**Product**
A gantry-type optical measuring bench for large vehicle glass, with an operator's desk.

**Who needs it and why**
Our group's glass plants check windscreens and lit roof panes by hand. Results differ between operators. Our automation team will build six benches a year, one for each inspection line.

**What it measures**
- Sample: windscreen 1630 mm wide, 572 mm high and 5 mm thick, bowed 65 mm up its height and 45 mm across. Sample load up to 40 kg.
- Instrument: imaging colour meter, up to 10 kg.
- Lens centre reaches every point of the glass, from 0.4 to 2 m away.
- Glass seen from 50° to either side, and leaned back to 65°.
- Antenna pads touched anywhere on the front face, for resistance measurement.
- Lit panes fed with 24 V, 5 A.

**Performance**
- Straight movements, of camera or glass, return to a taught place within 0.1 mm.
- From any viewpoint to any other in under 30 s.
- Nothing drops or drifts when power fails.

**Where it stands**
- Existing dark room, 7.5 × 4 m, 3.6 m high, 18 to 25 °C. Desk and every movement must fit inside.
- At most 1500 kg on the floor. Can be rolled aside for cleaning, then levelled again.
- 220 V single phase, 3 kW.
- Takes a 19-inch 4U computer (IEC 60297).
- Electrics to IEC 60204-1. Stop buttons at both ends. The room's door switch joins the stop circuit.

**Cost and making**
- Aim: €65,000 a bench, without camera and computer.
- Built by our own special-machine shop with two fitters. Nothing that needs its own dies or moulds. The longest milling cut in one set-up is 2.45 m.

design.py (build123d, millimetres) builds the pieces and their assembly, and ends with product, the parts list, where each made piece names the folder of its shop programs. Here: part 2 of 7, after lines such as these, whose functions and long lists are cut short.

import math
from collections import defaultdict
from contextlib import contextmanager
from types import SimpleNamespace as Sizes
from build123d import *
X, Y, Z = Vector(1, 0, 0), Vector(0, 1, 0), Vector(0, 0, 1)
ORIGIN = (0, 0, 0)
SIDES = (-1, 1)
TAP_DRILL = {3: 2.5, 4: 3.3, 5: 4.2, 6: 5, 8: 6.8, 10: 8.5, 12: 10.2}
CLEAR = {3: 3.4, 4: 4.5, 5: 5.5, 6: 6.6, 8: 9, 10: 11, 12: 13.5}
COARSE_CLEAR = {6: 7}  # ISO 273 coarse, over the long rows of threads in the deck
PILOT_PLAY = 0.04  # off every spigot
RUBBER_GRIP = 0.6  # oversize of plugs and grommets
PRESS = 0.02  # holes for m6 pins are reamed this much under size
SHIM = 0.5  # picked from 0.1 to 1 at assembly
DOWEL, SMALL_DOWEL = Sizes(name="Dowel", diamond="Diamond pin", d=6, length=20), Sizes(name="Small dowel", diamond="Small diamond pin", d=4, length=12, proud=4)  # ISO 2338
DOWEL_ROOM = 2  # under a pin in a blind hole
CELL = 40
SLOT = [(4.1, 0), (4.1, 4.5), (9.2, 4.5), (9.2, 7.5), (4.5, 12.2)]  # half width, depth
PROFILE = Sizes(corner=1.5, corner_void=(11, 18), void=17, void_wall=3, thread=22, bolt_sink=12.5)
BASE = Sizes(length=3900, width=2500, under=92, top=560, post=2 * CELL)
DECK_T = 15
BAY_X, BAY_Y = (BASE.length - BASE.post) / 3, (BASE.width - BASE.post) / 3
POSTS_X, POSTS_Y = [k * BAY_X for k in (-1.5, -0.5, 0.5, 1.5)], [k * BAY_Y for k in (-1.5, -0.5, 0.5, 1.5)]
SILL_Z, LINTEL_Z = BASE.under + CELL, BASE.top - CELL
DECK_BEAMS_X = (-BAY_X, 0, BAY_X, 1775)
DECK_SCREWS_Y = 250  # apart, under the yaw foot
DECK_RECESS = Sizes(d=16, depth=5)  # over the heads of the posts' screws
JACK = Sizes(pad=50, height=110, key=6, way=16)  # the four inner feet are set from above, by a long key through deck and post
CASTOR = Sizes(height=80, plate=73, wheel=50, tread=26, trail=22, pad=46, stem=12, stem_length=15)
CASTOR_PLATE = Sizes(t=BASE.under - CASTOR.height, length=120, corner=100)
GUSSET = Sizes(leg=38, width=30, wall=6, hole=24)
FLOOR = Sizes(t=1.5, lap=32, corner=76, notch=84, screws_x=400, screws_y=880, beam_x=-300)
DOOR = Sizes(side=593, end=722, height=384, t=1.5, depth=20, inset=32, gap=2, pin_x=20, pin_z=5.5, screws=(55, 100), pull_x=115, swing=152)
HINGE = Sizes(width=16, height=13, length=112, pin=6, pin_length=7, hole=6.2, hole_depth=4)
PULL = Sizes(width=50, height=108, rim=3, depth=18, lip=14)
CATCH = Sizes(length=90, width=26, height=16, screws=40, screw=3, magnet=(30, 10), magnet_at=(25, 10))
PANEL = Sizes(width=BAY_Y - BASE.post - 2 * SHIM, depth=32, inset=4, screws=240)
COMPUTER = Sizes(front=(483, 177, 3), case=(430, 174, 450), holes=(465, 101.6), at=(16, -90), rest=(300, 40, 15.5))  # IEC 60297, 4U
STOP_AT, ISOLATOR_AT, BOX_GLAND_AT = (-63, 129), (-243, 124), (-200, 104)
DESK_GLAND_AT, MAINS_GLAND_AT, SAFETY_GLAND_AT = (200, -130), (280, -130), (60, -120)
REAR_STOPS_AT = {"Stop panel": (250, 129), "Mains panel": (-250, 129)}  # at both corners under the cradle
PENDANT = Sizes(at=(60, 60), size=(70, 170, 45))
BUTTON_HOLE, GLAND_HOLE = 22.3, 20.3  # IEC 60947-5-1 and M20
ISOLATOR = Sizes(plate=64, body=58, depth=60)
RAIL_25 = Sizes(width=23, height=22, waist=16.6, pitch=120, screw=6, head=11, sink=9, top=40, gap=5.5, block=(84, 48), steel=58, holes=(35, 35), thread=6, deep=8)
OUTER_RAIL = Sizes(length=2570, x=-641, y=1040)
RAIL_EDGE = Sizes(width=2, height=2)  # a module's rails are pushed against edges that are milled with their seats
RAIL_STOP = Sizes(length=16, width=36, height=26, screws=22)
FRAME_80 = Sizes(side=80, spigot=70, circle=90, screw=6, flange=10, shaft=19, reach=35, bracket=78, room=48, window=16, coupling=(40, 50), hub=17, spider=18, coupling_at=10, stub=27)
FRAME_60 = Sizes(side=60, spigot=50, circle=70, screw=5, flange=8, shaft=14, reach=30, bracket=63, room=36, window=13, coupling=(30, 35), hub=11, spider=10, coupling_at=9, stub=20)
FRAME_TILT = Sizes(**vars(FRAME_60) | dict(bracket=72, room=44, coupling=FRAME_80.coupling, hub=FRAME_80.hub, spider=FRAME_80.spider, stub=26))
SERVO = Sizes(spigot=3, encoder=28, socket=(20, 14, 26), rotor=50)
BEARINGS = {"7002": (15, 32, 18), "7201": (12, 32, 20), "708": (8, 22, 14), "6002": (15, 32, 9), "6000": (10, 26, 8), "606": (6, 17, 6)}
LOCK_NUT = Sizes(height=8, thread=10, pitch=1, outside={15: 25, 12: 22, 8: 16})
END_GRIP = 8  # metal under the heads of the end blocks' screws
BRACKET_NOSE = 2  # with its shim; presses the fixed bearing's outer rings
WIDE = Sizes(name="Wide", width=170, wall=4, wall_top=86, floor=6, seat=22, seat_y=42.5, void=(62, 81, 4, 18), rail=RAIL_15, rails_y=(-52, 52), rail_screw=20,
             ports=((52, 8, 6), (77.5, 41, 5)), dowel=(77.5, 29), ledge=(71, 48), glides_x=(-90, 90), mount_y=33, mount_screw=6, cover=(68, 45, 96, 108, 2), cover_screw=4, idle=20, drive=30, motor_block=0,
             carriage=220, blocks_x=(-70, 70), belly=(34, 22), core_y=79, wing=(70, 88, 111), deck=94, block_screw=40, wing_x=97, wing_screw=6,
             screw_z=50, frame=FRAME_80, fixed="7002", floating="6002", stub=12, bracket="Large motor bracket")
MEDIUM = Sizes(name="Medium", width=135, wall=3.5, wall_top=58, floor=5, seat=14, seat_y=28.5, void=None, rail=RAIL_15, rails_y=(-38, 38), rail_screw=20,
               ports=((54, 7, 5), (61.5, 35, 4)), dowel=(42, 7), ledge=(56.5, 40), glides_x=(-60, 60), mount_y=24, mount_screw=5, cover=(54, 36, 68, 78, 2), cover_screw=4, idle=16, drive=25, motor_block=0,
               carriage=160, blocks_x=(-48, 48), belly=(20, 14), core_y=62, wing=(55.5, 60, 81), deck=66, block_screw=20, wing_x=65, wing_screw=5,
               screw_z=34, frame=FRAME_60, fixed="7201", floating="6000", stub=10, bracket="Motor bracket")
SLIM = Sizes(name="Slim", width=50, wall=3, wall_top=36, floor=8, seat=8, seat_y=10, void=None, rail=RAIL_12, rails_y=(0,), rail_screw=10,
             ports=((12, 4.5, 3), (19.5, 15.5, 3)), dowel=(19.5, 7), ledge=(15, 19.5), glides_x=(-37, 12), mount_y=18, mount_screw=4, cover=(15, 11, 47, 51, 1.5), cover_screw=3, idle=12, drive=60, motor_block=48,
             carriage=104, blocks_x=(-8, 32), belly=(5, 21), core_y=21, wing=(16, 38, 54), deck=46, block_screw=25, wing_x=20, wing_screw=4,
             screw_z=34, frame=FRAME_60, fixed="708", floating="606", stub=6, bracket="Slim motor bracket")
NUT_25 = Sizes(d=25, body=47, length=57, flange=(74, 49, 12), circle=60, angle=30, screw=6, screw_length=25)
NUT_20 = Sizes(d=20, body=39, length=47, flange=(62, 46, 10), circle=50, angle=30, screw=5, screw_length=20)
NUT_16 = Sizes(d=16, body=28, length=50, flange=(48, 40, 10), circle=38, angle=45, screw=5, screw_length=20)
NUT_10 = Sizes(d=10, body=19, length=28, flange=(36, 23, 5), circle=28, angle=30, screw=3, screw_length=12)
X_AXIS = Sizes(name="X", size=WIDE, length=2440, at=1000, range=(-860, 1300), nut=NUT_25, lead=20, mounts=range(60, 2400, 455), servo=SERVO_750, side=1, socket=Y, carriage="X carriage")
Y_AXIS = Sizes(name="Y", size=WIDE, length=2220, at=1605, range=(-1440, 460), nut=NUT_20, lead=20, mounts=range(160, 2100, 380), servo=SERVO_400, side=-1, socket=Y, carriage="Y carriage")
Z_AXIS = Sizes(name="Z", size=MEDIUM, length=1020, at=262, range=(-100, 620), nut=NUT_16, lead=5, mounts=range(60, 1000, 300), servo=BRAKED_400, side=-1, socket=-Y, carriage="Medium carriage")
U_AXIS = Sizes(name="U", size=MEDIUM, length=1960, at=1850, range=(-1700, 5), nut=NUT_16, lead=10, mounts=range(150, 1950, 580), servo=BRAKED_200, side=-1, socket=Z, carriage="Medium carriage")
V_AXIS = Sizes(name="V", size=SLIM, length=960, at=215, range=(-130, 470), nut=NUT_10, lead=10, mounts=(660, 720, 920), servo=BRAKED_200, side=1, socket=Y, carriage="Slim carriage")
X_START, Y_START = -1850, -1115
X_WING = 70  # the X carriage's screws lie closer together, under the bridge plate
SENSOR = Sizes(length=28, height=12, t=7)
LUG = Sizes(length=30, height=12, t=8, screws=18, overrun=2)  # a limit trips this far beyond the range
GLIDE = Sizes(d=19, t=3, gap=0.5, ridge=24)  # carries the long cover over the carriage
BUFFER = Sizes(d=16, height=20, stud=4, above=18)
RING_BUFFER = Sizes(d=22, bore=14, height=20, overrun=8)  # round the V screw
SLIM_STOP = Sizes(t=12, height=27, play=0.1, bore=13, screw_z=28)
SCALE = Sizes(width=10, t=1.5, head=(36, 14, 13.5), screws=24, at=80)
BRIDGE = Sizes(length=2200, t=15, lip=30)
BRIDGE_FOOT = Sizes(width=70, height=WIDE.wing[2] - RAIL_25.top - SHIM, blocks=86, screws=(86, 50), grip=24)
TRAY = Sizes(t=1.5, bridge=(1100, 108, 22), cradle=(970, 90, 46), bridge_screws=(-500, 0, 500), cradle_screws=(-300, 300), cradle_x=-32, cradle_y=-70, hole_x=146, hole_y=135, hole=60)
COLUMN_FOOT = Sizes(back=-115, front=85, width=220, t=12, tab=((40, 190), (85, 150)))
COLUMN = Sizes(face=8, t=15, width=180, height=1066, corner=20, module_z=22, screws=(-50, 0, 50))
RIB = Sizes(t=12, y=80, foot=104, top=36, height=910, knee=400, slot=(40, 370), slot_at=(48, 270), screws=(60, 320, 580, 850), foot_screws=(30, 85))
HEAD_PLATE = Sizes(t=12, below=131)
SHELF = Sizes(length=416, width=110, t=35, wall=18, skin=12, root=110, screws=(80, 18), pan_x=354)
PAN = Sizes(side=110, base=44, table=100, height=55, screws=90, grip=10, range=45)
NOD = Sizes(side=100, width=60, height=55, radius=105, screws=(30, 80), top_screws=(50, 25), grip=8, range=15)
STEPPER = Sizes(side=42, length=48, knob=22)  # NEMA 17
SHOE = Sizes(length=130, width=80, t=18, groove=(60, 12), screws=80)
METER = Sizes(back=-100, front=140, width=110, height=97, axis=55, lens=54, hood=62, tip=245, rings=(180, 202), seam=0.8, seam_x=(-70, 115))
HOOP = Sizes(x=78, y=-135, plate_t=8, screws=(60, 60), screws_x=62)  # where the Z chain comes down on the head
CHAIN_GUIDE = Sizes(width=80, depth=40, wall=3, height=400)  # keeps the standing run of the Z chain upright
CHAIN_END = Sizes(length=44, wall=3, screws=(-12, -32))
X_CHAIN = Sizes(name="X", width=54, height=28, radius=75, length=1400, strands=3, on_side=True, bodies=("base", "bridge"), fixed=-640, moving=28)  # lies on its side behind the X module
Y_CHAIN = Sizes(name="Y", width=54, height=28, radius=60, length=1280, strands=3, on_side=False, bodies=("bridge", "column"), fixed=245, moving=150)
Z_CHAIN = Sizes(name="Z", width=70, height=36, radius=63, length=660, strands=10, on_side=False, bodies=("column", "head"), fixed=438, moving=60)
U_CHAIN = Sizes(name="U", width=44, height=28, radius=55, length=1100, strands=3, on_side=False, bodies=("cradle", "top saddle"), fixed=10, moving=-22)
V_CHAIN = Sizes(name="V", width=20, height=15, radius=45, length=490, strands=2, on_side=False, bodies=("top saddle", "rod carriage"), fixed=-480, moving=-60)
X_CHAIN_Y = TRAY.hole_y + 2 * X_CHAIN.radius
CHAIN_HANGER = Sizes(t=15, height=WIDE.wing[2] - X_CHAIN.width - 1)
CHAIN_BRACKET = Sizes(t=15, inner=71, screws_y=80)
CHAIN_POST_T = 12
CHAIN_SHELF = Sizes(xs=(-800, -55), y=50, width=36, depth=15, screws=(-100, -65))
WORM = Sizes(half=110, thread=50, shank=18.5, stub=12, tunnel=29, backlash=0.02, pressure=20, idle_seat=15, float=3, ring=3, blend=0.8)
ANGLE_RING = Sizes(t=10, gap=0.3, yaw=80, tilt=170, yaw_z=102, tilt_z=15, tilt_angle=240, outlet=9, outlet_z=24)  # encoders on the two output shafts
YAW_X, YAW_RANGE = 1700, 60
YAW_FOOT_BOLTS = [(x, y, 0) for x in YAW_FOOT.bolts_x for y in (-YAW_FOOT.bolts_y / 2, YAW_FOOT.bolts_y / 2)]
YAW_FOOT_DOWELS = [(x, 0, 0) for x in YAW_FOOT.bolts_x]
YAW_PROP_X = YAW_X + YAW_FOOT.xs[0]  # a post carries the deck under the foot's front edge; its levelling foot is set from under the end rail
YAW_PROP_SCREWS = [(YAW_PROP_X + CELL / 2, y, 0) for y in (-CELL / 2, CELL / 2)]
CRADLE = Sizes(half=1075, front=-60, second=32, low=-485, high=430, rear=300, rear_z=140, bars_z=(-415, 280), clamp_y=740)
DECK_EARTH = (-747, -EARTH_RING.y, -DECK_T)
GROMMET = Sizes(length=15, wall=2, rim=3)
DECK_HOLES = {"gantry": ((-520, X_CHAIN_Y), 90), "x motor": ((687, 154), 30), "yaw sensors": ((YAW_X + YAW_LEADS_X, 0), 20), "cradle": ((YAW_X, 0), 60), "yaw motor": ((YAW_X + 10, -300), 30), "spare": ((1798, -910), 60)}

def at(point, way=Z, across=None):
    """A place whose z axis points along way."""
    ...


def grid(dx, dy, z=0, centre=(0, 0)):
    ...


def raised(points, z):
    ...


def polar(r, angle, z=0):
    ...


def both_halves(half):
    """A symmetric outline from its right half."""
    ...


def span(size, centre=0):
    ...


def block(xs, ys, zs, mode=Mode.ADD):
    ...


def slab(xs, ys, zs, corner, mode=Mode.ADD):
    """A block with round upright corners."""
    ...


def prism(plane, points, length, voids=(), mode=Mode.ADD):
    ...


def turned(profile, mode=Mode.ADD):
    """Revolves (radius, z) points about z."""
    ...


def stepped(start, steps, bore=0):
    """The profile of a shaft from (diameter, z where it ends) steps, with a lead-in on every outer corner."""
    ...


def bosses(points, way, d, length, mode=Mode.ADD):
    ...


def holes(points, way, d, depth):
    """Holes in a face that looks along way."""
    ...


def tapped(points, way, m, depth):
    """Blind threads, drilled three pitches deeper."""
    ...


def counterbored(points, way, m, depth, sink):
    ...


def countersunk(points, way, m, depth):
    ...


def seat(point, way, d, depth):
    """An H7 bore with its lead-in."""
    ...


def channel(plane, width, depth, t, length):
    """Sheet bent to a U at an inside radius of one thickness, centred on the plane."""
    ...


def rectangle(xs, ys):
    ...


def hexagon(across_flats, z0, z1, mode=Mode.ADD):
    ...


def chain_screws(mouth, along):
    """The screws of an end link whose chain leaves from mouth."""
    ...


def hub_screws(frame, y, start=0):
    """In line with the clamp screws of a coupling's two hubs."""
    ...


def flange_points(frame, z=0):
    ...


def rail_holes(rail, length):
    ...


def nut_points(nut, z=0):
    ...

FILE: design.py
def make_sensor():
    with BuildPart() as sensor:
        slab(span(SENSOR.length), span(SENSOR.height), (0, SENSOR.t), 1)
        holes([ORIGIN], -Z, CLEAR[3], SENSOR.t)
    return sensor.part


def make_tilt_sensor():
    return make_sensor()


def make_buffer():
    with BuildPart() as buffer:
        turned(stepped(-8, [(BUFFER.stud, 0), (BUFFER.d, BUFFER.height)]))
    return buffer.part


def make_ring_buffer():
    return round_bar(RING_BUFFER.d, RING_BUFFER.height, RING_BUFFER.bore)


# ---------------------------------------------------------------- base

def cores(nx, ny):
    return [((i - (nx - 1) / 2) * CELL, (j - (ny - 1) / 2) * CELL) for i in range(nx) for j in range(ny)]


def slot_outline(nx, ny):
    """The outside of a slotted profile of nx by ny cells."""
    points = []
    for turn, (n, m) in enumerate([(nx, ny), (ny, nx)] * 2):
        half, out = n * CELL / 2, m * CELL / 2
        side = [(PROFILE.corner - half, -out)]
        for centre, _ in cores(n, 1):
            side += [(centre - w, d - out) for w, d in SLOT] + [(centre + w, d - out) for w, d in reversed(SLOT)]
        side.append((half - PROFILE.corner, -out))
        for _ in range(turn):
            side = [(-v, u) for u, v in side]
        points += side
    return points


def slot_bar(nx, ny, length, tapped_ends=False):
    """Slotted profile along z, centred on the origin."""
    u, v, w = nx * CELL / 2 - PROFILE.void_wall, ny * CELL / 2 - PROFILE.void_wall, PROFILE.void / 2
    voids = [rectangle([i * (c + (nx - 1) * CELL / 2) for c in PROFILE.corner_void], [j * (c + (ny - 1) * CELL / 2) for c in PROFILE.corner_void]) for i in SIDES for j in SIDES]
    if nx > 1:
        voids.append(both_halves([(w, -v), *([(w, -w), (u, -w), (u, w), (w, w)] if ny > 1 else []), (w, v)]))
    prism(Plane.XY.offset(-length / 2), slot_outline(nx, ny), length, voids)
    holes([(*c, length / 2) for c in cores(nx, ny)], Z, TAP_DRILL[8], length)
    for end in SIDES if tapped_ends else ():
        holes([(*c, end * length / 2) for c in cores(nx, ny)], Z * end, 8, PROFILE.thread)


def plain_bar(nx, ny, length, tapped_ends=True):
    with BuildPart() as bar:
        slot_bar(nx, ny, length, tapped_ends)
    return bar.part


def hinge_places(bays, pitch):
    return [bay + side * (pitch / 2 - CELL - DOOR.gap - DOOR.pin_x) for bay in bays for side in SIDES]


def frame_rail(length, posts, hinges=(), catches=()):
    """The cabinet's outside is -x, the doors' side +y."""
    with BuildPart() as rail:
        slot_bar(2, 1, length)
        holes([(x, CELL / 2, post + z) for post in posts for x, z in cores(2, 2)], Y, CLEAR[8], CELL)
        holes([(0, CELL / 2, post) for post in posts], Y, CLEAR[CASTOR.stem], CELL)  # room for a castor's stem
        if hinges:
            holes([(DOOR.pin_z - CELL, CELL / 2, z) for z in hinges], Y, HINGE.hole, HINGE.hole_depth)
            holes([(0, CELL / 2, z + side * CATCH.screws / 2) for z in catches for side in SIDES], Y, CATCH.screw, CELL / 2)
    return rail.part


BAYS_X = (-BAY_X, 0, BAY_X)
END_CATCH = BAY_Y / 2 - CELL - CATCH.length


def make_corner_post():
    return plain_bar(2, 2, BASE.top - BASE.under)


def make_short_post():
    return plain_bar(2, 2, LINTEL_Z - SILL_Z)


def make_long_rail():
    return frame_rail(BASE.length - 2 * BASE.post, POSTS_X[1:3], hinge_places(BAYS_X, BAY_X), BAYS_X)


def make_end_rail():
    return frame_rail(BASE.width - 2 * BASE.post, POSTS_Y[1:3], hinge_places([0], BAY_Y), (-END_CATCH, END_CATCH))


def make_cross_beam():
    return frame_rail(BASE.width - 2 * BASE.post, POSTS_Y[1:3])


def make_deck_beam():
    return plain_bar(2, 1, BASE.width - 2 * BASE.post, tapped_ends=False)


def make_floor_beam():
    return plain_bar(1, 1, BASE.width - 2 * BASE.post, tapped_ends=False)


def make_gusset():
    leg, wall = GUSSET.leg, GUSSET.wall
    with BuildPart() as gusset:
        prism(Plane.XZ.offset(-GUSSET.width / 2), [(0, 0), (leg, 0), (leg, wall), (wall, leg), (0, leg)], GUSSET.width)
        block((wall, leg), span(GUSSET.width - wall), (wall, leg), Mode.SUBTRACT)
        holes([(GUSSET.hole, 0, wall)], Z, CLEAR[6], wall)
        holes([(wall, 0, GUSSET.hole)], X, CLEAR[6], wall)
    return gusset.part


def make_castor():
    c, r = CASTOR, CASTOR.wheel / 2
    with BuildPart() as castor:
        turned(stepped(-14, [(c.plate - 12, -6), (c.plate, 0), (c.stem, c.stem_length)]))
        slab((-c.trail - r, c.trail + r - 2), span(c.wheel + 4), (-62, -14), 16)  # cast fork
        block((-c.plate, -6), span(c.plate), (-50, -28), Mode.SUBTRACT)  # window of the levelling wheel
        block((0, c.plate), span(c.tread + 4), (-c.height, -26), Mode.SUBTRACT)
        bosses([(c.trail, -c.tread / 2, r + 2 - c.height)], Y, c.wheel, c.tread)
        bosses([(c.trail, -r - 4, r + 2 - c.height)], Y, 10, c.wheel + 8)
        bosses([(-c.trail - 5, 0, -c.height)], Z, c.pad, 14)
        bosses([(-c.trail - 5, 0, -c.height)], Z, 16, 60)
        bosses([(-c.trail - 5, 0, -45)], Z, 38, 12)
    return castor.part


def make_levelling_foot():
    with BuildPart() as foot:
        turned(stepped(0, [(JACK.pad, 10), (24, 20), (CASTOR.stem, JACK.height)]))
        hexagon(JACK.key, JACK.height - 8, JACK.height, Mode.SUBTRACT)
    return foot.part


POST_BOLTS = [(-CELL / 2, -CELL / 2, 0), (CELL / 2, CELL / 2, 0)]


def castor_plate(xs, ys):
    with BuildPart() as plate:
        slab(xs, ys, (0, CASTOR_PLATE.t), 3)
        holes([ORIGIN], -Z, CASTOR.stem, CASTOR_PLATE.t)
        countersunk(POST_BOLTS, -Z, 8, CASTOR_PLATE.t)
    return plate.part


def make_castor_plate():
    return castor_plate(span(CASTOR_PLATE.length), span(BASE.post))


def make_corner_castor_plate():
    return castor_plate((-CELL, CASTOR_PLATE.corner - CELL), (-CELL, CASTOR_PLATE.corner - CELL))


FLOOR_SCREWS = grid(2 * FLOOR.screws_x, BASE.width - 3 * CELL, FLOOR.t)
COMPUTER_REST_AT = (FLOOR.beam_x - BAY_X, COMPUTER.at[0] - BAY_Y)
COMPUTER_REST_SCREWS = [(0, side * COMPUTER.rest[0] / 6, DOOR.t) for side in SIDES]
FLOOR_BEAM_SCREWS = [(FLOOR.beam_x, COMPUTER_REST_AT[1] + y, FLOOR.t) for _, y, _ in COMPUTER_REST_SCREWS]


def floor_sheet(post_x=None):
    length, width = BAY_X - BASE.post + 2 * FLOOR.lap, BASE.width - 2 * BASE.post + 2 * FLOOR.lap
    with BuildPart() as floor:
        with BuildSketch():
            Rectangle(length, width)
            with GridLocations(length, width, 2, 2):
                RectangleRounded(2 * FLOOR.corner, 2 * FLOOR.corner, 3, mode=Mode.SUBTRACT)
            with GridLocations(length, BAY_Y, 2, 2):
                RectangleRounded(2 * FLOOR.lap + 4, FLOOR.notch, 2, mode=Mode.SUBTRACT)
            if post_x:
                with Locations((post_x, 0)):
                    RectangleRounded(FLOOR.notch, FLOOR.notch, 2, mode=Mode.SUBTRACT)
        extrude(amount=FLOOR.t)
        holes(FLOOR_SCREWS + grid(BAY_X - CELL, 2 * FLOOR.screws_y, FLOOR.t), Z, CLEAR[6], FLOOR.t)
        holes(FLOOR_BEAM_SCREWS, Z, CLEAR[6], FLOOR.t)
    return floor.part


def make_floor():
    return floor_sheet()


def make_yaw_bay_floor():
    return floor_sheet(YAW_PROP_X - BAY_X)


def make_computer_rest():
    length, width, height = COMPUTER.rest
    with BuildPart() as rest:
        channel(Plane.XZ, width, height, DOOR.t, length)
        holes(COMPUTER_REST_SCREWS, Z, CLEAR[6], DOOR.t)
    return rest.part


def folded_tray(width, depth, inset):
    """A door or panel: its outside on z = 0, four flanges folded inward."""
    channel(Plane.XZ, width, depth, DOOR.t, DOOR.height - 4 * DOOR.t)
    channel(Plane.YZ, DOOR.height, DOOR.depth, DOOR.t, width - 2 * inset)


def hinge_screws(width):
    return [(DOOR.pin_x - width / 2, side * (DOOR.height / 2 - down), 0) for side in SIDES for down in DOOR.screws]


def door(width):
    with BuildPart() as leaf:
        folded_tray(width, DOOR.depth, DOOR.inset)
        holes(hinge_screws(width), -Z, CLEAR[4], DOOR.t)
        slab(span(PULL.width - 2 * PULL.rim, width / 2 - DOOR.pull_x), span(PULL.height - 2 * PULL.rim), (0, DOOR.t), 1, Mode.SUBTRACT)
    return leaf.part


def make_side_door():
    return door(DOOR.side)


def make_end_door():
    return door(DOOR.end)


def make_door_hinge():
    with BuildPart() as hinge:
        block(span(HINGE.width), (-HINGE.length, DOOR.gap - 0.05), (DOOR.t, DOOR.t + HINGE.height))
        bosses([(0, 0, DOOR.pin_z)], Y, HINGE.pin, DOOR.gap + HINGE.pin_length)
        holes([(0, -down, DOOR.t) for down in DOOR.screws], -Z, 4, HINGE.height)
    return hinge.part


def make_door_pull():
    width, height = PULL.width - 2 * PULL.rim - 0.1, PULL.height - 2 * PULL.rim - 0.1
    with BuildPart() as pull:
        slab(span(PULL.width), span(PULL.height), (-2, 0), 3)
        slab(span(width), span(height), (0, PULL.depth), 2)
        prism(Plane.XZ.offset(-15), both_halves([(width / 2 + 0.5, DOOR.t), (width / 2, DOOR.t + 4)]), 30)  # barbs
        slab(span(width - 3), span(height - 3), (0, PULL.depth - 1.5), 2, Mode.SUBTRACT)
        slab(span(width - 3 - PULL.lip, -PULL.lip / 2), span(height - 3), (-2, 0), 2, Mode.SUBTRACT)  # the fingers hook behind the lip
    return pull.part


CATCH_SCREWS = [(CELL - DOOR.depth, side * CATCH.screws / 2, CATCH.height) for side in SIDES]


def make_door_catch():
    with BuildPart() as catch:
        slab((0, CATCH.width), span(CATCH.length), (0, CATCH.height), 2)
        for side in SIDES:  # the magnets reach over the flanges to the doors' skin
            block((DOOR.t - DOOR.depth, 0), span(CATCH.magnet[0], side * CATCH.magnet_at[0]), span(CATCH.magnet[1], CATCH.magnet_at[1]))
        holes(CATCH_SCREWS, Z, CLEAR[CATCH.screw], CATCH.height)
    return catch.part


def panel_screws(side):
    return [(side * PANEL.width / 2, end * PANEL.screws / 2, CELL / 2) for end in SIDES]


def blank_panel():
    folded_tray(PANEL.width, PANEL.depth, PANEL.inset)
    for side in SIDES:
        holes(panel_screws(side), X * side, CLEAR[6], DOOR.t)


def panel(*openings):
    with BuildPart() as part:
        blank_panel()
        for place, d in openings:
            holes([(*place, 0)], -Z, d, DOOR.t)
    return part.part


def make_plain_panel():
    return panel()


def make_stop_panel():
    return panel((REAR_STOPS_AT["Stop panel"], BUTTON_HOLE), (SAFETY_GLAND_AT, GLAND_HOLE))


def make_mains_panel():
    return panel((REAR_STOPS_AT["Mains panel"], BUTTON_HOLE), (SAFETY_GLAND_AT, GLAND_HOLE), (MAINS_GLAND_AT, GLAND_HOLE))


def make_desk_panel():
    return panel((BOX_GLAND_AT, GLAND_HOLE), (DESK_GLAND_AT, GLAND_HOLE))


def make_control_panel():
    with BuildPart() as part:
        blank_panel()
        block(span(COMPUTER.case[0] + 2, COMPUTER.at[0]), span(COMPUTER.case[1] + 1, COMPUTER.at[1]), (0, DOOR.t), Mode.SUBTRACT)
        holes(grid(*COMPUTER.holes, 0, COMPUTER.at), -Z, CLEAR[5], DOOR.t)
        holes([(*STOP_AT, 0)], -Z, BUTTON_HOLE, DOOR.t)
        holes([(*ISOLATOR_AT, 0)], -Z, BUTTON_HOLE, DOOR.t)
    return part.part


def make_computer():
    width, height, t = COMPUTER.front
    with BuildPart() as computer:
        block(span(width), span(height), (-t, 0))
        block(span(COMPUTER.case[0]), span(COMPUTER.case[1]), (0, COMPUTER.case[2]))
        slab((-190, -20), span(150), (-t - 6, -t), 4)  # drive door
        bosses([(-40, 0, -t - 6)], -Z, 18, 4)
        for k in range(9):  # air slots
            block((10, 185), span(6, 16 * (k - 4)), (-t, -1), Mode.SUBTRACT)
        for side in SIDES:  # handles
            block(span(10, side * 208), span(140), (-38, -t))
            block(span(10, side * 208), span(120), (-28, -t), Mode.SUBTRACT)
        holes(grid(*COMPUTER.holes), Z, CLEAR[5], t)
    return computer.part


def panel_operator(steps):
    """The front of a 22 mm control; the panel's face is z = 0."""
    turned(stepped(steps[0], [*steps[1:], (22, 14)]))


def contact_block(width, height, depth):
    """The rear of a 22 mm control, with its fixing ring."""
    with BuildPart() as part:
        bosses([(0, 0, DOOR.t)], Z, 30, 14)
        slab(span(width), span(height), (DOOR.t + 14, depth), 2)
        holes([(0, 0, DOOR.t)], -Z, 22, 14)
    return part.part


def make_stop_button():
    with BuildPart() as button:
        panel_operator([-42, (34, -39), (40, -22), (29, -12), (66, 0)])
    return button.part


def make_reset_button():
    with BuildPart() as button:
        panel_operator([-16, (24, -12), (30, -2), (50, 0)])
    return button.part


def make_isolator():
    with BuildPart() as switch:
        panel_operator([-26, (56, 0)])
        slab(span(ISOLATOR.plate), span(ISOLATOR.plate), (-14, 0), 4)
        slab(span(12), span(50), (-40, -26), 3)
    return switch.part


def make_stop_contacts():
    return contact_block(30, 38, 47)


def make_reset_contacts():
    return contact_block(30, 38, 44)


def make_isolator_contacts():
    return contact_block(ISOLATOR.body, ISOLATOR.body, ISOLATOR.depth)


def make_pendant():
    width, height, depth = PENDANT.size
    with BuildPart() as pendant:
        slab(span(width), span(height), (-depth, 0), 12)
        bosses([(0, height / 4, -depth)], -Z, 22, 12)
        bosses([(0, height / 4, -depth - 12)], -Z, 32, 12)  # stop button
        bosses(grid(28, 28, -depth, (0, -height / 6)), -Z, 16, 3)  # jog keys
        block((width / 2, width / 2 + 6), span(50), span(20, -depth / 2))  # enabling switch
    return pendant.part


def make_cable_gland():
    with BuildPart() as gland:
        turned(stepped(-24, [(22, 0), (20, 10)]))
        hexagon(24, -5, 0)
        holes([(0, 0, 10)], Z, 12, 34)
    return gland.part


def make_gland_nut():
    with BuildPart() as nut:
        hexagon(26, DOOR.t, DOOR.t + 6)
        holes([(0, 0, DOOR.t)], -Z, 20, 6)
    return nut.part


CORNER_POSTS = [(x, y) for x in POSTS_X[::3] for y in POSTS_Y[::3]]
SHORT_POSTS = [(x, y) for x in POSTS_X for y in POSTS_Y if (x, y) not in CORNER_POSTS]
INNER_POSTS = [(x, y) for x in POSTS_X[1:3] for y in POSTS_Y[1:3]]
# The deck's screws lie under the outer rails, the X module and the yaw foot
DECK_BEAM_SCREWS = ([(x, y, 0) for x in (DECK_BEAMS_X[0] + CELL / 2, POSTS_X[1] - CELL / 2, DECK_BEAMS_X[1] - CELL / 2) for y in (-OUTER_RAIL.y, 0, OUTER_RAIL.y)]
                    + [(POSTS_X[2] - CELL / 2, 0, 0)] + grid(CELL, DECK_SCREWS_Y, 0, (DECK_BEAMS_X[-1], 0)))
# The near rail and the X module are pushed against rows of pins; the far rail is tightened last, as the bridge runs along it
RAIL_PINS = [(OUTER_RAIL.x + x, (RAIL_25.width + SMALL_DOWEL.d) / 2 - OUTER_RAIL.y, 0) for x in rail_holes(RAIL_25, OUTER_RAIL.length)[::3]]
MODULE_PINS = [(X_START + x, (WIDE.width + SMALL_DOWEL.d) / 2, 0) for x in (X_AXIS.mounts[0], X_AXIS.mounts[-1])]
YAW_PINS = [(YAW_X + x, y, 0) for x, y, _ in YAW_FOOT_DOWELS]
OUTER_RAIL_SCREWS = [(OUTER_RAIL.x + x, side * OUTER_RAIL.y, 0) for side in SIDES for x in rail_holes(RAIL_25, OUTER_RAIL.length)]
RAIL_STOPS = grid(OUTER_RAIL.length + RAIL_STOP.length, 2 * OUTER_RAIL.y, 0, (OUTER_RAIL.x, 0))
RAIL_STOP_SCREWS = [(x, y + side * RAIL_STOP.screws / 2, 0) for x, y, _ in RAIL_STOPS for side in SIDES]


def post_bolts(posts):
    return [(x + u, y + v, 0) for x, y in posts for u, v, _ in POST_BOLTS]


def mount_points(axis, z=0):
    return [(x, side * axis.size.mount_y, z) for x in axis.mounts for side in SIDES]


def make_deck():
    """One plate. The top is z = 0."""
    drilled = [(6, OUTER_RAIL_SCREWS + RAIL_STOP_SCREWS + [(X_START + x, y, 0) for x, y, _ in mount_points(X_AXIS)]), (4, chain_screws((X_CHAIN.fixed, X_CHAIN_Y, 0), -X)),
               (12, [(YAW_X + x, y, 0) for x, y, _ in YAW_FOOT_BOLTS]), (SMALL_DOWEL.d - PRESS, RAIL_PINS + MODULE_PINS), (DOWEL.d - PRESS, YAW_PINS),
               *((d, [(*place, 0)]) for place, d in DECK_HOLES.values()), (JACK.way, raised(INNER_POSTS, 0))]
    with BuildPart() as plate:
        block(span(BASE.length), span(BASE.width), (-DECK_T, 0))
        holes(raised(post_bolts(SHORT_POSTS), -DECK_T), -Z, DECK_RECESS.d, DECK_RECESS.depth)
        countersunk(DECK_BEAM_SCREWS, Z, 6, DECK_T)
        countersunk(YAW_PROP_SCREWS, Z, 8, DECK_T)
        tapped([DECK_EARTH], -Z, 4, 9)
        for d, points in drilled:
            holes(points, Z, d, DECK_T)
    return plate.part


def make_rail_stop():
    with BuildPart() as stop:
        slab(span(RAIL_STOP.length), span(RAIL_STOP.width), (0, RAIL_STOP.height), 2)
        counterbored([(0, side * RAIL_STOP.screws / 2, RAIL_STOP.height) for side in SIDES], Z, 6, RAIL_STOP.height, 7)
    return stop.part


# ---------------------------------------------------------------- linear modules

def block_top(s):
    return s.seat + s.rail.top


def ports(s, x):
    """Thread and places of each pair of an end block's screws."""
    return [(m, [(x, side * y, z) for side in SIDES]) for y, z, m in s.ports]


def end_dowels(s, x):
    return [(x, side * s.dowel[0], s.dowel[1]) for side in SIDES]


def block_dowels(s):
    return [(y, z, 0) for _, y, z in end_dowels(s, 0)]


def wing_points(s, z=0, x=None):
    return grid(2 * (x or s.wing_x), s.wing[0] + s.width / 2, z)


def wing_dowels(s, z=0):
    return [(0, y, z) for y in span(s.wing[0] + s.width / 2)]


def block_points(s, z):
    return [p for x in s.blocks_x for y in s.rails_y for p in grid(*s.rail.holes, z, (x, y))]


def rail_points(axis, z):
    return [(axis.length / 2 + x, y, z) for y in axis.size.rails_y for x in rail_holes(axis.size.rail, axis.length - 10)]


def sensor_points(axis):
    """The two limits and the reference."""
    s, (low, high), beyond = axis.size, axis.range, LUG.length / 2 + LUG.overrun
    return [(axis.at + x, axis.side * s.width / 2, s.wall_top - SENSOR.height / 2) for x in (low - beyond, high - 90, high + beyond)]


def lug_points(s, side):
    return [(x, side * s.width / 2, s.wing[1] + LUG.height / 2) for x in span(LUG.screws)]


def cover_points(s, x, z):
    return [(x, side * s.cover[1] * 0.6, z) for side in SIDES]


def buffer_point(s, x):
    return (x, s.rails_y[-1], block_top(s) + BUFFER.above)


SLIM_STOP_X = V_AXIS.at + V_AXIS.range[1] + SLIM.carriage / 2 + RING_BUFFER.overrun + RING_BUFFER.height


def slim_stop_screw(side):
    return (SLIM_STOP_X + SLIM_STOP.t / 2, side * SLIM.width / 2, SLIM_STOP.screw_z)

def module_body(axis, clear=CLEAR):  # a module maker's profile, bought by the metre like its cover
    s, half = axis.size, axis.size.width / 2
    section = both_halves([(half, 0), (half, s.wall_top), (half - s.wall, s.wall_top), (half - s.wall, s.ledge[1]), s.ledge, (s.ledge[0], s.seat), (s.seat_y, s.seat), (s.seat_y, s.floor)])
    voids = [rectangle([side * y for y in s.void[:2]], s.void[2:]) for side in SIDES] if s.void else ()
    with BuildPart() as body:
        prism(Plane.YZ, section, axis.length, voids)
        for y in s.rails_y:
            edge = y - s.rail.width / 2
            block((0, axis.length), (edge - RAIL_EDGE.width, edge), (s.seat, s.seat + RAIL_EDGE.height))
        holes(rail_points(axis, s.seat), Z, TAP_DRILL[s.rail.screw], s.seat)
        holes(rail_points(axis, s.seat), Z, s.rail.screw, 14)
        if s is SLIM:
            tapped(mount_points(axis), -Z, s.mount_screw, 10)
            for side in SIDES:
                holes([slim_stop_screw(side)], Y * side, CLEAR[4], s.wall)
        else:
            holes(mount_points(axis), -Z, clear[s.mount_screw], s.floor)
        holes(sensor_points(axis), Y * axis.side, 3, s.wall)
        for x, way in ((0, -X), (axis.length, X)):
            for m, points in ports(s, x):
                tapped(points, way, m, 15)
            holes(end_dowels(s, x), way, SMALL_DOWEL.d - PRESS, SMALL_DOWEL.length / 2 + DOWEL_ROOM)
    return body.part


def cover_ends(axis):
    s = axis.size
    return -s.idle, axis.length + s.drive - s.motor_block


def cover_screws(axis):
    x0, x1 = cover_ends(axis)
    return [p for x in (x0 / 2, (axis.length + x1) / 2) for p in cover_points(axis.size, x, axis.size.cover[3])]


def module_cover(axis):
    half, flat, edge, top, t = axis.size.cover
    x0, x1 = cover_ends(axis)
    with BuildPart() as cover:
        prism(Plane.YZ.offset(x0), both_halves([(flat, top - t), (half, edge), (half, edge + t), (flat, top)]), x1 - x0)
        holes(cover_screws(axis), Z, CLEAR[axis.size.cover_screw], t)
    return cover.part


def end_block(s, t, whole):
    """Lies on the body's end with z = 0; x is across the module and y up."""
    half, flat, edge, top, skin = s.cover
    prism(Plane.XY, both_halves([(s.width / 2, 0), (s.width / 2, s.wall_top), (half, edge), (flat, top - skin)]), t)
    if whole > t:
        slab(span(s.frame.side + 4), (0, 2 * s.screw_z), (t, whole), 3)
    for m, points in ports(s, 0):
        counterbored([(y, z, whole) for _, y, z in points], Z, m, whole, whole - END_GRIP)
    holes(block_dowels(s), -Z, SMALL_DOWEL.d, SMALL_DOWEL.length / 2 + DOWEL_ROOM)
    tapped([(y, top - skin, t / 2) for _, y, _ in cover_points(s, 0, 0)], Y, s.cover_screw, 2 * s.cover_screw)
    if s is not SLIM:
        tapped([(side * buffer_point(s, 0)[1], buffer_point(s, 0)[2], 0) for side in SIDES], -Z, BUFFER.stud, 9)


def idle_block(s):
    _, outside, width = BEARINGS[s.floating]
    with BuildPart() as part:
        end_block(s, s.idle, s.idle)
        seat((0, s.screw_z, 0), -Z, outside, width + 2)
    return part.part


def drive_block(s):
    _, outside, pair = BEARINGS[s.fixed]
    with BuildPart() as part:
        end_block(s, s.drive - s.motor_block, s.drive)
        holes([(0, s.screw_z, s.drive)], Z, outside - 4, s.drive)
        seat((0, s.screw_z, s.drive), Z, outside, pair + BRACKET_NOSE)
        tapped([(x, s.screw_z + y, s.drive) for x, y, _ in flange_points(s.frame)], Z, s.frame.screw, 17)
    return part.part


def scale_head_points(z):
    return [(x, 0, z) for x in span(SCALE.screws, SCALE.at)]


def ridge_top(s):
    return s.cover[3] - s.cover[4] - GLIDE.gap - GLIDE.t


def carriage(s, nut, wing_x=None):
    (belly_y, belly_z), (wing_y, wing_z, top), end = s.belly, s.wing, -s.carriage / 2
    section = both_halves([(belly_y, belly_z), (belly_y, block_top(s)), (s.core_y, block_top(s)), (s.core_y, wing_z), (s.width / 2, wing_z), (s.width / 2, top), (wing_y, top), (wing_y, s.deck),
                           (GLIDE.ridge / 2, s.deck), (GLIDE.ridge / 2, ridge_top(s))])
    with BuildPart() as part:
        prism(Plane.YZ.offset(end), section, s.carriage)
        holes([(end, 0, s.screw_z)], -X, nut.d + 3, s.carriage)
        seat((end, 0, s.screw_z), -X, nut.body, nut.length - nut.flange[2] + 1)
        tapped([(end, y, s.screw_z + z) for y, z, _ in nut_points(nut)], -X, nut.screw, 2 * nut.screw + 3)
        counterbored(block_points(s, s.deck), Z, s.rail.thread, s.deck - block_top(s), s.deck - block_top(s) - s.block_screw + s.rail.thread)
        tapped(wing_points(s, top, wing_x), Z, s.wing_screw, 2 * s.wing_screw + 2)
        for side in SIDES:
            tapped(lug_points(s, side), Y * side, 3, 5)
        if s is not SLIM:
            holes(wing_dowels(s, top), Z, DOWEL.d - PRESS, DOWEL.length / 2)
        if s is WIDE:
            tapped(scale_head_points(belly_z), -Z, 3, 8)
    return part.part


def bracket_blank(frame, bearing):
    outside = BEARINGS[bearing][1]
    slab(span(frame.side), span(frame.side), (0, frame.bracket), 4)
    bosses([ORIGIN], -Z, outside - PILOT_PLAY, BRACKET_NOSE - SHIM)
    holes([(0, 0, frame.bracket)], Z, outside - 5, frame.bracket + BRACKET_NOSE)
    holes([(0, 0, frame.bracket)], Z, frame.room, frame.bracket - 7)
    seat((0, 0, frame.bracket), Z, frame.spigot, SERVO.spigot + 0.5)
    holes(hub_screws(frame, frame.side / 2, frame.coupling_at), Y, frame.window, frame.side / 2)  # for the coupling's key


def motor_bracket(frame, bearing):
    """Houses the coupling; its nose presses the fixed bearing and its recess centres the motor."""
    with BuildPart() as bracket:
        bracket_blank(frame, bearing)
        holes(flange_points(frame), -Z, CLEAR[frame.screw], frame.bracket)
    return bracket.part


def make_x_module_body():
    return module_body(X_AXIS, COARSE_CLEAR)


def make_x_module_cover():
    return module_cover(X_AXIS)


def make_y_module_body():
    return module_body(Y_AXIS)


def make_y_module_cover():
    return module_cover(Y_AXIS)


def make_z_module_body():
    return module_body(Z_AXIS)


def make_z_module_cover():
    return module_cover(Z_AXIS)


def make_u_module_body():
    return module_body(U_AXIS)


def make_u_module_cover():
    return module_cover(U_AXIS)


def make_v_module_body():
    return module_body(V_AXIS)


def make_v_module_cover():
    return module_cover(V_AXIS)


def make_wide_idle_block():
    return idle_block(WIDE)


def make_wide_drive_block():
    return drive_block(WIDE)


def make_medium_idle_block():
    return idle_block(MEDIUM)


def make_medium_drive_block():
    return drive_block(MEDIUM)


def make_slim_idle_block():
    return idle_block(SLIM)


def make_slim_drive_block():
    return drive_block(SLIM)


def make_x_carriage():
    return carriage(WIDE, NUT_25, X_WING)


def make_y_carriage():
    return carriage(WIDE, NUT_20)


def make_medium_carriage():
    return carriage(MEDIUM, NUT_16)


def make_slim_carriage():
    return carriage(SLIM, NUT_10)


def make_large_motor_bracket():
    return motor_bracket(FRAME_80, "7002")


def make_motor_bracket():
    return motor_bracket(FRAME_60, "7201")


def make_slim_motor_bracket():
    return motor_bracket(FRAME_60, "708")


def make_tilt_motor_bracket():
    return motor_bracket(FRAME_TILT, "7002")


def make_slim_stop():
    """Stands in the V module as an end block does."""
    s, width = SLIM_STOP, SLIM.width - 2 * SLIM.wall - SLIM_STOP.play
    with BuildPart() as stop:
        slab(span(width), (SLIM.ledge[1], SLIM.ledge[1] + s.height), (0, s.t), 2)
        holes([(0, SLIM.screw_z, 0)], -Z, s.bore, s.t)
        for side in SIDES:
            tapped([(side * width / 2, s.screw_z, s.t / 2)], X * side, 4, 9)
    return stop.part


def make_cover_glide():
    with BuildPart() as glide:
        turned(stepped(0, [(GLIDE.d, GLIDE.t)]))
    return glide.part


def make_switch_lug():
    with BuildPart() as lug:
        slab(span(LUG.length), span(LUG.height), (0, LUG.t), 1)
        holes([(x, 0, 0) for x in span(LUG.screws)], -Z, CLEAR[3], LUG.t)
    return lug.part


def scale_tape(axis):
    with BuildPart() as tape:
        block((5, axis.length - 5), span(SCALE.width), (0, SCALE.t))
    return tape.part


def make_x_scale():
    return scale_tape(X_AXIS)


def make_y_scale():
    return scale_tape(Y_AXIS)


def make_scale_head():
    length, width, height = SCALE.head
    with BuildPart() as head:
        block(span(length, SCALE.at), span(width), (-height, 0))
        counterbored(scale_head_points(-height), -Z, 3, height, 3.5)
    return head.part


def make_angle_head():
    return make_scale_head()


def angle_head(ring, angle, z, way=Z):
    """Where a read head lies beside an encoder ring, on a face that looks against way."""
    r = ring / 2 + ANGLE_RING.gap + SCALE.head[1] / 2
    return at(polar(r, angle, z), way, polar(1, angle + 90)) * Pos(-SCALE.at, 0)


def angle_head_screws(place):
    return [(place * Pos(p)).position for p in scale_head_points(0)]


# ---------------------------------------------------------------- bridge, column and head

def crossways(points, along=0):
    """Points of a module that lies along y."""
    return [(-y, x + along, z) for x, y, z in points]


BRIDGE_FOOT_BOLTS = [p for x in span(BRIDGE_FOOT.blocks) for p in grid(*RAIL_25.holes, BRIDGE_FOOT.height, (x, 0))]
BRIDGE_SCREWS = [p for y in span(2 * OUTER_RAIL.y) for p in grid(*BRIDGE_FOOT.screws, BRIDGE.t, (0, y))]
BRIDGE_TRAY_X = WIDE.width / 2 + 1 + TRAY.bridge[1] / 2
BRIDGE_TRAY_SCREWS = [(WIDE.width / 2 + BRIDGE.lip - 12, middle + y, BRIDGE.t) for middle in span(TRAY.bridge[0]) for y in TRAY.bridge_screws]
BRIDGE_TRAY_HOLES = [(BRIDGE_TRAY_SCREWS[0][0] - BRIDGE_TRAY_X, y, 0) for y in TRAY.bridge_screws]
Y_CHAIN_AT = (TRAY.hole_x, Y_CHAIN.fixed, BRIDGE.t + TRAY.t)
U_CHAIN_X = CRADLE.front - TRAY.cradle_x
HANGER_SCREWS = chain_screws((X_CHAIN.moving, TRAY.hole_y, BRIDGE.t), -X)


def make_foot_shim():  # picked to suit each foot
    with BuildPart() as sheet:
        slab(span(WIDE.width), span(BRIDGE_FOOT.width), (0, SHIM), 3)
        holes(grid(*BRIDGE_FOOT.screws), -Z, CLEAR[8], SHIM)
    return sheet.part


def make_chain_hanger():
    """Hangs from the bridge plate at y = 0."""
    h = CHAIN_HANGER
    with BuildPart() as hanger:
        block((0, CHAIN_END.length), (-h.height, 0), span(h.t))
        tapped(chain_screws(ORIGIN, -X), Y, 6, 12)
        tapped(chain_screws((0, -h.height, 0), -X), -Y, 4, 11)
    return hanger.part


def make_bridge_foot():
    f = BRIDGE_FOOT
    with BuildPart() as foot:
        slab(span(WIDE.width), span(f.width), (0, f.height), 3)
        counterbored(BRIDGE_FOOT_BOLTS, Z, RAIL_25.thread, f.height, f.height - f.grip)
        tapped(grid(*f.screws, f.height), Z, 8, 17)
    return foot.part


def make_bridge_plate():
    with BuildPart() as plate:
        slab((-WIDE.width / 2, WIDE.width / 2 + BRIDGE.lip), span(BRIDGE.length), (0, BRIDGE.t), 3)
        countersunk(BRIDGE_SCREWS, Z, 8, BRIDGE.t)
        countersunk(wing_points(WIDE, BRIDGE.t, X_WING) + HANGER_SCREWS, Z, WIDE.wing_screw, BRIDGE.t)
        holes(wing_dowels(WIDE), -Z, DOWEL.d, BRIDGE.t)
        holes(crossways(mount_points(Y_AXIS), Y_START), -Z, WIDE.mount_screw, BRIDGE.t)
        holes(BRIDGE_TRAY_SCREWS, Z, 5, BRIDGE.t)
    return plate.part


def cable_tray(size, points, m, chain=(), inlet=None):
    length, width, depth = size
    with BuildPart() as tray:
        channel(Plane.XZ, width, depth, TRAY.t, length)
        holes(points, -Z, CLEAR[m], TRAY.t)
        if chain:
            holes(chain, -Z, CLEAR[4], TRAY.t)
        if inlet:
            slab(span(TRAY.hole, inlet[0]), span(TRAY.hole + 20, inlet[1]), (0, TRAY.t), 6, Mode.SUBTRACT)
    return tray.part


def make_tray_grommet():
    with BuildPart() as part:
        for more, zs, mode in ((RUBBER_GRIP, (-4, 0), Mode.ADD), (4, (0, 1.5), Mode.ADD), (-2 * GROMMET.wall, (-4, 1.5), Mode.SUBTRACT)):
            slab(span(TRAY.hole + more), span(TRAY.hole + 20 + more), zs, 6 + more / 2, mode)
    return part.part


def make_bridge_tray():
    return cable_tray(TRAY.bridge, BRIDGE_TRAY_HOLES, 5)


def make_bridge_inlet_tray():
    x, middle = TRAY.hole_x - BRIDGE_TRAY_X, TRAY.bridge[0] / 2
    return cable_tray(TRAY.bridge, BRIDGE_TRAY_HOLES, 5, chain_screws((x, Y_CHAIN.fixed - middle, 0), Y), (x, TRAY.hole_y - middle))


CRADLE_TRAYS_Y = span(TRAY.cradle[0], TRAY.cradle_y)  # in two lengths
CRADLE_TRAY_SCREWS = [(TRAY.cradle_x, y, 0) for y in TRAY.cradle_screws]


def make_cradle_tray():
    return cable_tray(TRAY.cradle, CRADLE_TRAY_SCREWS, 6)


def make_cradle_inlet_tray():
    return cable_tray(TRAY.cradle, CRADLE_TRAY_SCREWS, 6, chain_screws((0, U_CHAIN.fixed - CRADLE_TRAYS_Y[1], 0), -Y))


def make_chain_shelf():
    """Carries the V chain on its back; y runs along the V module."""
    s, middle = CHAIN_SHELF, sum(CHAIN_SHELF.xs) / 2
    return cable_tray((s.xs[1] - s.xs[0], s.width, s.depth), [(0, x - middle, 0) for x in s.screws], 4, chain_screws((0, V_CHAIN.fixed - middle, 0), -Y))


COLUMN_BACK = COLUMN.face - COLUMN.t
COLUMN_SCREWS = [(COLUMN.face - COLUMN.t / 2, y, 0) for y in COLUMN.screws] + [(COLUMN_BACK - x, side * RIB.y, 0) for x in RIB.foot_screws for side in SIDES]
RIB_SCREWS = [(z, side * RIB.y, 0) for z in RIB.screws for side in SIDES]
CHAIN_BRACKET_SCREWS = chain_screws((Z_CHAIN.fixed, CHAIN_BRACKET.screws_y, 0), X)


def make_column_foot():
    f = COLUMN_FOOT
    with BuildPart() as foot:
        slab((f.back, f.front), span(f.width), (0, f.t), 4)
        slab(*f.tab, (0, f.t), 4)  # carries the Y chain's end
        holes(chain_screws((TRAY.hole_x, Y_CHAIN.moving, 0), Y), -Z, 4, f.t)
        holes(crossways(wing_points(WIDE)), -Z, CLEAR[WIDE.wing_screw], f.t)
        holes(crossways(wing_dowels(WIDE)), -Z, DOWEL.d, f.t)
        countersunk(COLUMN_SCREWS, -Z, 6, f.t)
    return foot.part


def make_column_plate():
    """x is up; the Z module lies on z = 0."""
    c, half = COLUMN, COLUMN.width / 2
    with BuildPart() as plate:
        with BuildSketch() as outline:
            Polygon(*rectangle((0, c.height), (-half, half)), align=None)
            fillet(outline.vertices().group_by(Axis.X)[-1], c.corner)
        extrude(amount=-c.t)
        countersunk(RIB_SCREWS, Z, 6, c.t)
        tapped([(0, y, -c.t / 2) for y in c.screws], -X, 6, 16)
        holes([(c.module_z + x, y, 0) for x, y, _ in mount_points(Z_AXIS)] + CHAIN_BRACKET_SCREWS, Z, MEDIUM.mount_screw, c.t)
    return plate.part


def make_chain_bracket():
    """Lies on the column plate."""
    b = CHAIN_BRACKET
    with BuildPart() as bracket:
        slab((Z_CHAIN.fixed - CHAIN_END.length, Z_CHAIN.fixed), (b.inner, Z_CHAIN.width / 2 - HOOP.y), (0, b.t), 3)
        holes(CHAIN_BRACKET_SCREWS, -Z, CLEAR[5], b.t)
        holes(chain_screws((Z_CHAIN.fixed, -HOOP.y, 0), X), -Z, 4, b.t)
    return bracket.part


def make_column_rib():
    with BuildPart() as rib:
        with BuildSketch():
            Polygon((0, 0), (RIB.foot, 0), (RIB.foot - 6, RIB.knee), (RIB.top, RIB.height), (0, RIB.height), align=None)
            with Locations(RIB.slot_at):
                SlotOverall(RIB.slot[1], RIB.slot[0], rotation=90, mode=Mode.SUBTRACT)
        extrude(amount=RIB.t / 2, both=True)
        tapped([(0, y, 0) for y in RIB.screws], -X, 6, 17)
        tapped([(x, 0, 0) for x in RIB.foot_screws], -Y, 6, 16)
    return rib.part


SHELF_Z = -HEAD_PLATE.below
SHELF_SCREWS = [(0, y, z) for y, z, _ in grid(*SHELF.screws, 0, (0, SHELF.t / 2))]
HOOP_SCREWS = grid(*HOOP.screws, 0, (HOOP.screws_x, 0))
CHAIN_POST_X = HOOP.x + Z_CHAIN.height / 2 + CHAIN_GUIDE.wall
CHAIN_POST_SCREWS = [(CHAIN_POST_X + CHAIN_POST_T / 2, y, 0) for y in span(Z_CHAIN.width - 20, HOOP.y)]


def make_head_plate():
    """x is up; z = 0 lies on the carriage."""
    with BuildPart() as plate:
        slab((SHELF_Z, MEDIUM.carriage / 2), span(MEDIUM.width + 8), (0, HEAD_PLATE.t), 10)
        holes(wing_points(MEDIUM), -Z, CLEAR[MEDIUM.wing_screw], HEAD_PLATE.t)
        holes(wing_dowels(MEDIUM), -Z, DOWEL.d, HEAD_PLATE.t)
        countersunk([(SHELF_Z + z, y, 0) for _, y, z in SHELF_SCREWS], -Z, 6, HEAD_PLATE.t)
    return plate.part


def make_head_shelf():
    s, x0 = SHELF, HEAD_PLATE.t
    with BuildPart() as shelf:
        block((x0, x0 + s.length), span(s.width), (0, s.t))
        fillet(shelf.edges().filter_by(Axis.Z).group_by(Axis.X)[-1], 12)
        slab((s.root, x0 + s.length - s.wall), span(s.width - 2 * s.wall), (0, s.t - s.skin), 12, Mode.SUBTRACT)
        tapped([(x0, y, z) for _, y, z in SHELF_SCREWS], -X, 6, 15)
        tapped(grid(PAN.screws, PAN.screws, s.t, (x0 + s.pan_x, 0)), Z, 5, 12)
        tapped(HOOP_SCREWS, -Z, 5, 12)
    return shelf.part


def make_hoop_plate():
    with BuildPart() as plate:
        slab((HEAD_PLATE.t + 6, CHAIN_POST_X + CHAIN_POST_T + 4), (HOOP.y - Z_CHAIN.width / 2 - 10, HOOP.screws[1] / 2 + 12), (-HOOP.plate_t, 0), 6)
        slab(span(Z_CHAIN.height - 2 * CHAIN_END.wall, HOOP.x), span(Z_CHAIN.width - 2 * CHAIN_END.wall, HOOP.y), (-HOOP.plate_t, 0), 3, Mode.SUBTRACT)
        holes(HOOP_SCREWS + CHAIN_POST_SCREWS, Z, CLEAR[5], HOOP.plate_t)
    return plate.part


def make_chain_post():
    """x is up from the hoop plate; the chain guide lies on z = 0."""
    with BuildPart() as post:
        block((0, Z_CHAIN.moving), span(Z_CHAIN.width), (-CHAIN_POST_T, 0))
        holes(chain_screws((Z_CHAIN.moving, 0, 0), X), Z, 4, CHAIN_POST_T)
        tapped([(0, y - HOOP.y, -CHAIN_POST_T / 2) for _, y, _ in CHAIN_POST_SCREWS], -X, 5, 10)
    return post.part


def make_chain_guide():
    """Channel whose back lies on the chain post."""
    g = CHAIN_GUIDE
    with BuildPart() as guide:
        block((0, g.height), span(g.width), (0, g.depth))
        block((0, g.height), span(g.width - 2 * g.wall), (g.wall, g.depth), Mode.SUBTRACT)
        holes(chain_screws((Z_CHAIN.moving, 0, 0), X), -Z, CLEAR[4], g.wall)
    return guide.part


def make_pan_stage_base():
    worm = (0, PAN.side / 2 - STEPPER.side / 2, PAN.base / 2)
    with BuildPart() as base:
        slab(span(PAN.side), span(PAN.side), (0, PAN.base), 6)
        block((-PAN.side / 2 - STEPPER.length, -PAN.side / 2 + 6), span(STEPPER.side, worm[1]), span(STEPPER.side, worm[2]))
        bosses([worm], X, STEPPER.knob, PAN.side / 2 + 18)
        bosses([(0, 0, PAN.base / 2)], -Y, 16, PAN.side / 2 + 14)  # table lock
        counterbored(grid(PAN.screws, PAN.screws, PAN.base), Z, 5, PAN.base, PAN.base - PAN.grip)
        holes([(0, 0, PAN.base)], Z, 50.1, 30)
        holes([(0, 0, 28.05)], Z, 64.1, 14.1)
    return base.part


def make_pan_stage_table():
    with BuildPart() as table:
        turned(stepped(14, [(64, 28), (50, PAN.base + 0.05), (PAN.table, PAN.height)]))
        holes(grid(*NOD.screws, PAN.height), Z, 5, 10)
    return table.part


NOD_AXIS_Z = NOD.height + SHOE.t + METER.axis


def nod_track(play, mode):
    for deeper, width in ((0, NOD.width), (8, 20)):
        bosses([(0, -width / 2 - play, NOD_AXIS_Z)], Y, 2 * (NOD.radius + deeper + play), width + 2 * play, mode)
    with BuildSketch(Plane.XZ) as foot:
        with Locations((0, NOD_AXIS_Z)):
            Circle(NOD.radius + 14 + play)
            Circle(NOD.radius + 8 - play, mode=Mode.SUBTRACT)
    extrude(foot.sketch, 18 + play, both=True, mode=mode)


def make_nod_stage_base():
    with BuildPart() as base:
        slab(span(NOD.side), span(NOD.side), (0, NOD.grip), 6)
        block(span(NOD.side), span(NOD.width), (0, 34))
        block((-NOD.side / 2 - 34, -NOD.side / 2), span(28, NOD.width / 2 + 6), (0, 28))  # stepper
        bosses([(NOD.side / 2, -NOD.width / 2 - 4, 9)], X, 18, 24)
        nod_track(0.05, Mode.SUBTRACT)
        holes(grid(*NOD.screws), -Z, CLEAR[5], NOD.grip)
    return base.part


def make_nod_stage_slider():
    with BuildPart() as slider:
        nod_track(0, Mode.ADD)
        block(span(NOD.side), span(NOD.width), (0, NOD.height), Mode.INTERSECT)
        holes(grid(*NOD.top_screws, NOD.height), Z, 6, 12)
    return slider.part


def shoe_screws(side, width):
    return [(x, side * width / 2, -SHOE.groove[1] / 2) for x in span(SHOE.screws)]


def make_meter_shoe():
    width, depth = SHOE.groove
    with BuildPart() as shoe:
        block(span(SHOE.length), span(SHOE.width), (-SHOE.t, 0))
        block(span(SHOE.length), span(width), (-depth, 0), Mode.SUBTRACT)
        countersunk(grid(*NOD.top_screws, -depth), Z, 6, SHOE.t)
        for side in SIDES:
            holes(shoe_screws(side, SHOE.width), Y * side, CLEAR[5], SHOE.width / 2)
    return shoe.part


def make_colorimeter():
    m, half = METER, METER.width / 2
    with BuildPart() as meter:
        with BuildSketch(Plane.XZ):
            with BuildLine():
                Polyline((m.back, m.height - 14), (m.back, 0), (m.front, 0), (m.front, m.height - 10))
                ThreePointArc((m.front, m.height - 10), (20, m.height + 4), (m.back, m.height - 14))
            make_face()
        extrude(amount=half, both=True)
        fillet(meter.edges().filter_by(GeomType.CIRCLE), 20)
        block(span(SHOE.length - 10), span(SHOE.groove[0]), (-SHOE.groove[1], 0))
        bosses([(m.front, 0, m.axis)], X, m.hood, 22)
        bosses([(m.front, 0, m.axis)], X, m.lens, m.tip - m.front)
        bosses([(m.tip, 0, m.axis)], -X, m.hood, 20)
        bosses([(x, 0, m.axis) for x in m.rings], X, m.lens + 3, 14)  # focus and aperture rings
        for x in m.seam_x:  # seams of the end caps
            for side in SIDES:
                block(span(m.seam, x), span(2 * m.seam, side * half), (0, m.height), Mode.SUBTRACT)
        holes([(m.tip, 0, m.axis)], X, m.lens - 4, 12)
        for side in SIDES:
            holes(shoe_screws(side, SHOE.groove[0]), Y * side, 5, 12)
    return meter.part


# ---------------------------------------------------------------- worm drives

def centre_distance(gear):
    return (gear.module * gear.teeth + gear.worm) / 2


def worm_profile(gear):
    (journal, _, pair), width = BEARINGS["7002"], BEARINGS["6002"][2]
    face, start = WORM.half - BRACKET_NOSE, WORM.float - WORM.half
    points = stepped(start, [(journal, start + width), (WORM.shank, -WORM.thread / 2), (gear.worm + 2 * gear.module, WORM.thread / 2), (WORM.shank, face - pair - WORM.ring),
                             (journal, face + LOCK_NUT.thread), (WORM.stub, WORM.half + gear.planetary.frame.stub)])
    for side in SIDES:  # the shoulders of the hardened thread are blended
        r, z = WORM.shank / 2, side * WORM.thread / 2
        k = points.index((r, z))
        points[k:k + 1] = [(r + WORM.blend, z), (r, z + side * WORM.blend)][::side]
    return points


def worm_gap(gear, r):
    """Width of the worm's groove at radius r."""
    return math.pi * gear.module / 2 + 2 * (r - gear.worm / 2) * math.tan(math.radians(WORM.pressure))


def worm(gear):
    """One start, right hand; a groove faces +x at z = 0."""
    lead, root, over = math.pi * gear.module, gear.worm / 2 - 1.25 * gear.module, gear.worm / 2 + 1.2 * gear.module
    turns = math.ceil(WORM.thread / 2 / lead + 0.5)
    with BuildPart() as groove:
        with BuildLine():
            Helix(lead, lead, gear.worm / 2)
        with BuildSketch(Plane.XZ):
            Polygon(*[(r, side * worm_gap(gear, r) / 2) for r, side in ((root, -1), (over, -1), (over, 1), (root, 1))], align=None)
        sweep(is_frenet=True)
    with BuildPart() as shaft:
        turned(worm_profile(gear))
        for k in range(-turns, turns):
            with Locations((0, 0, k * lead)):
                add(groove.part, mode=Mode.SUBTRACT)
    return shaft.part
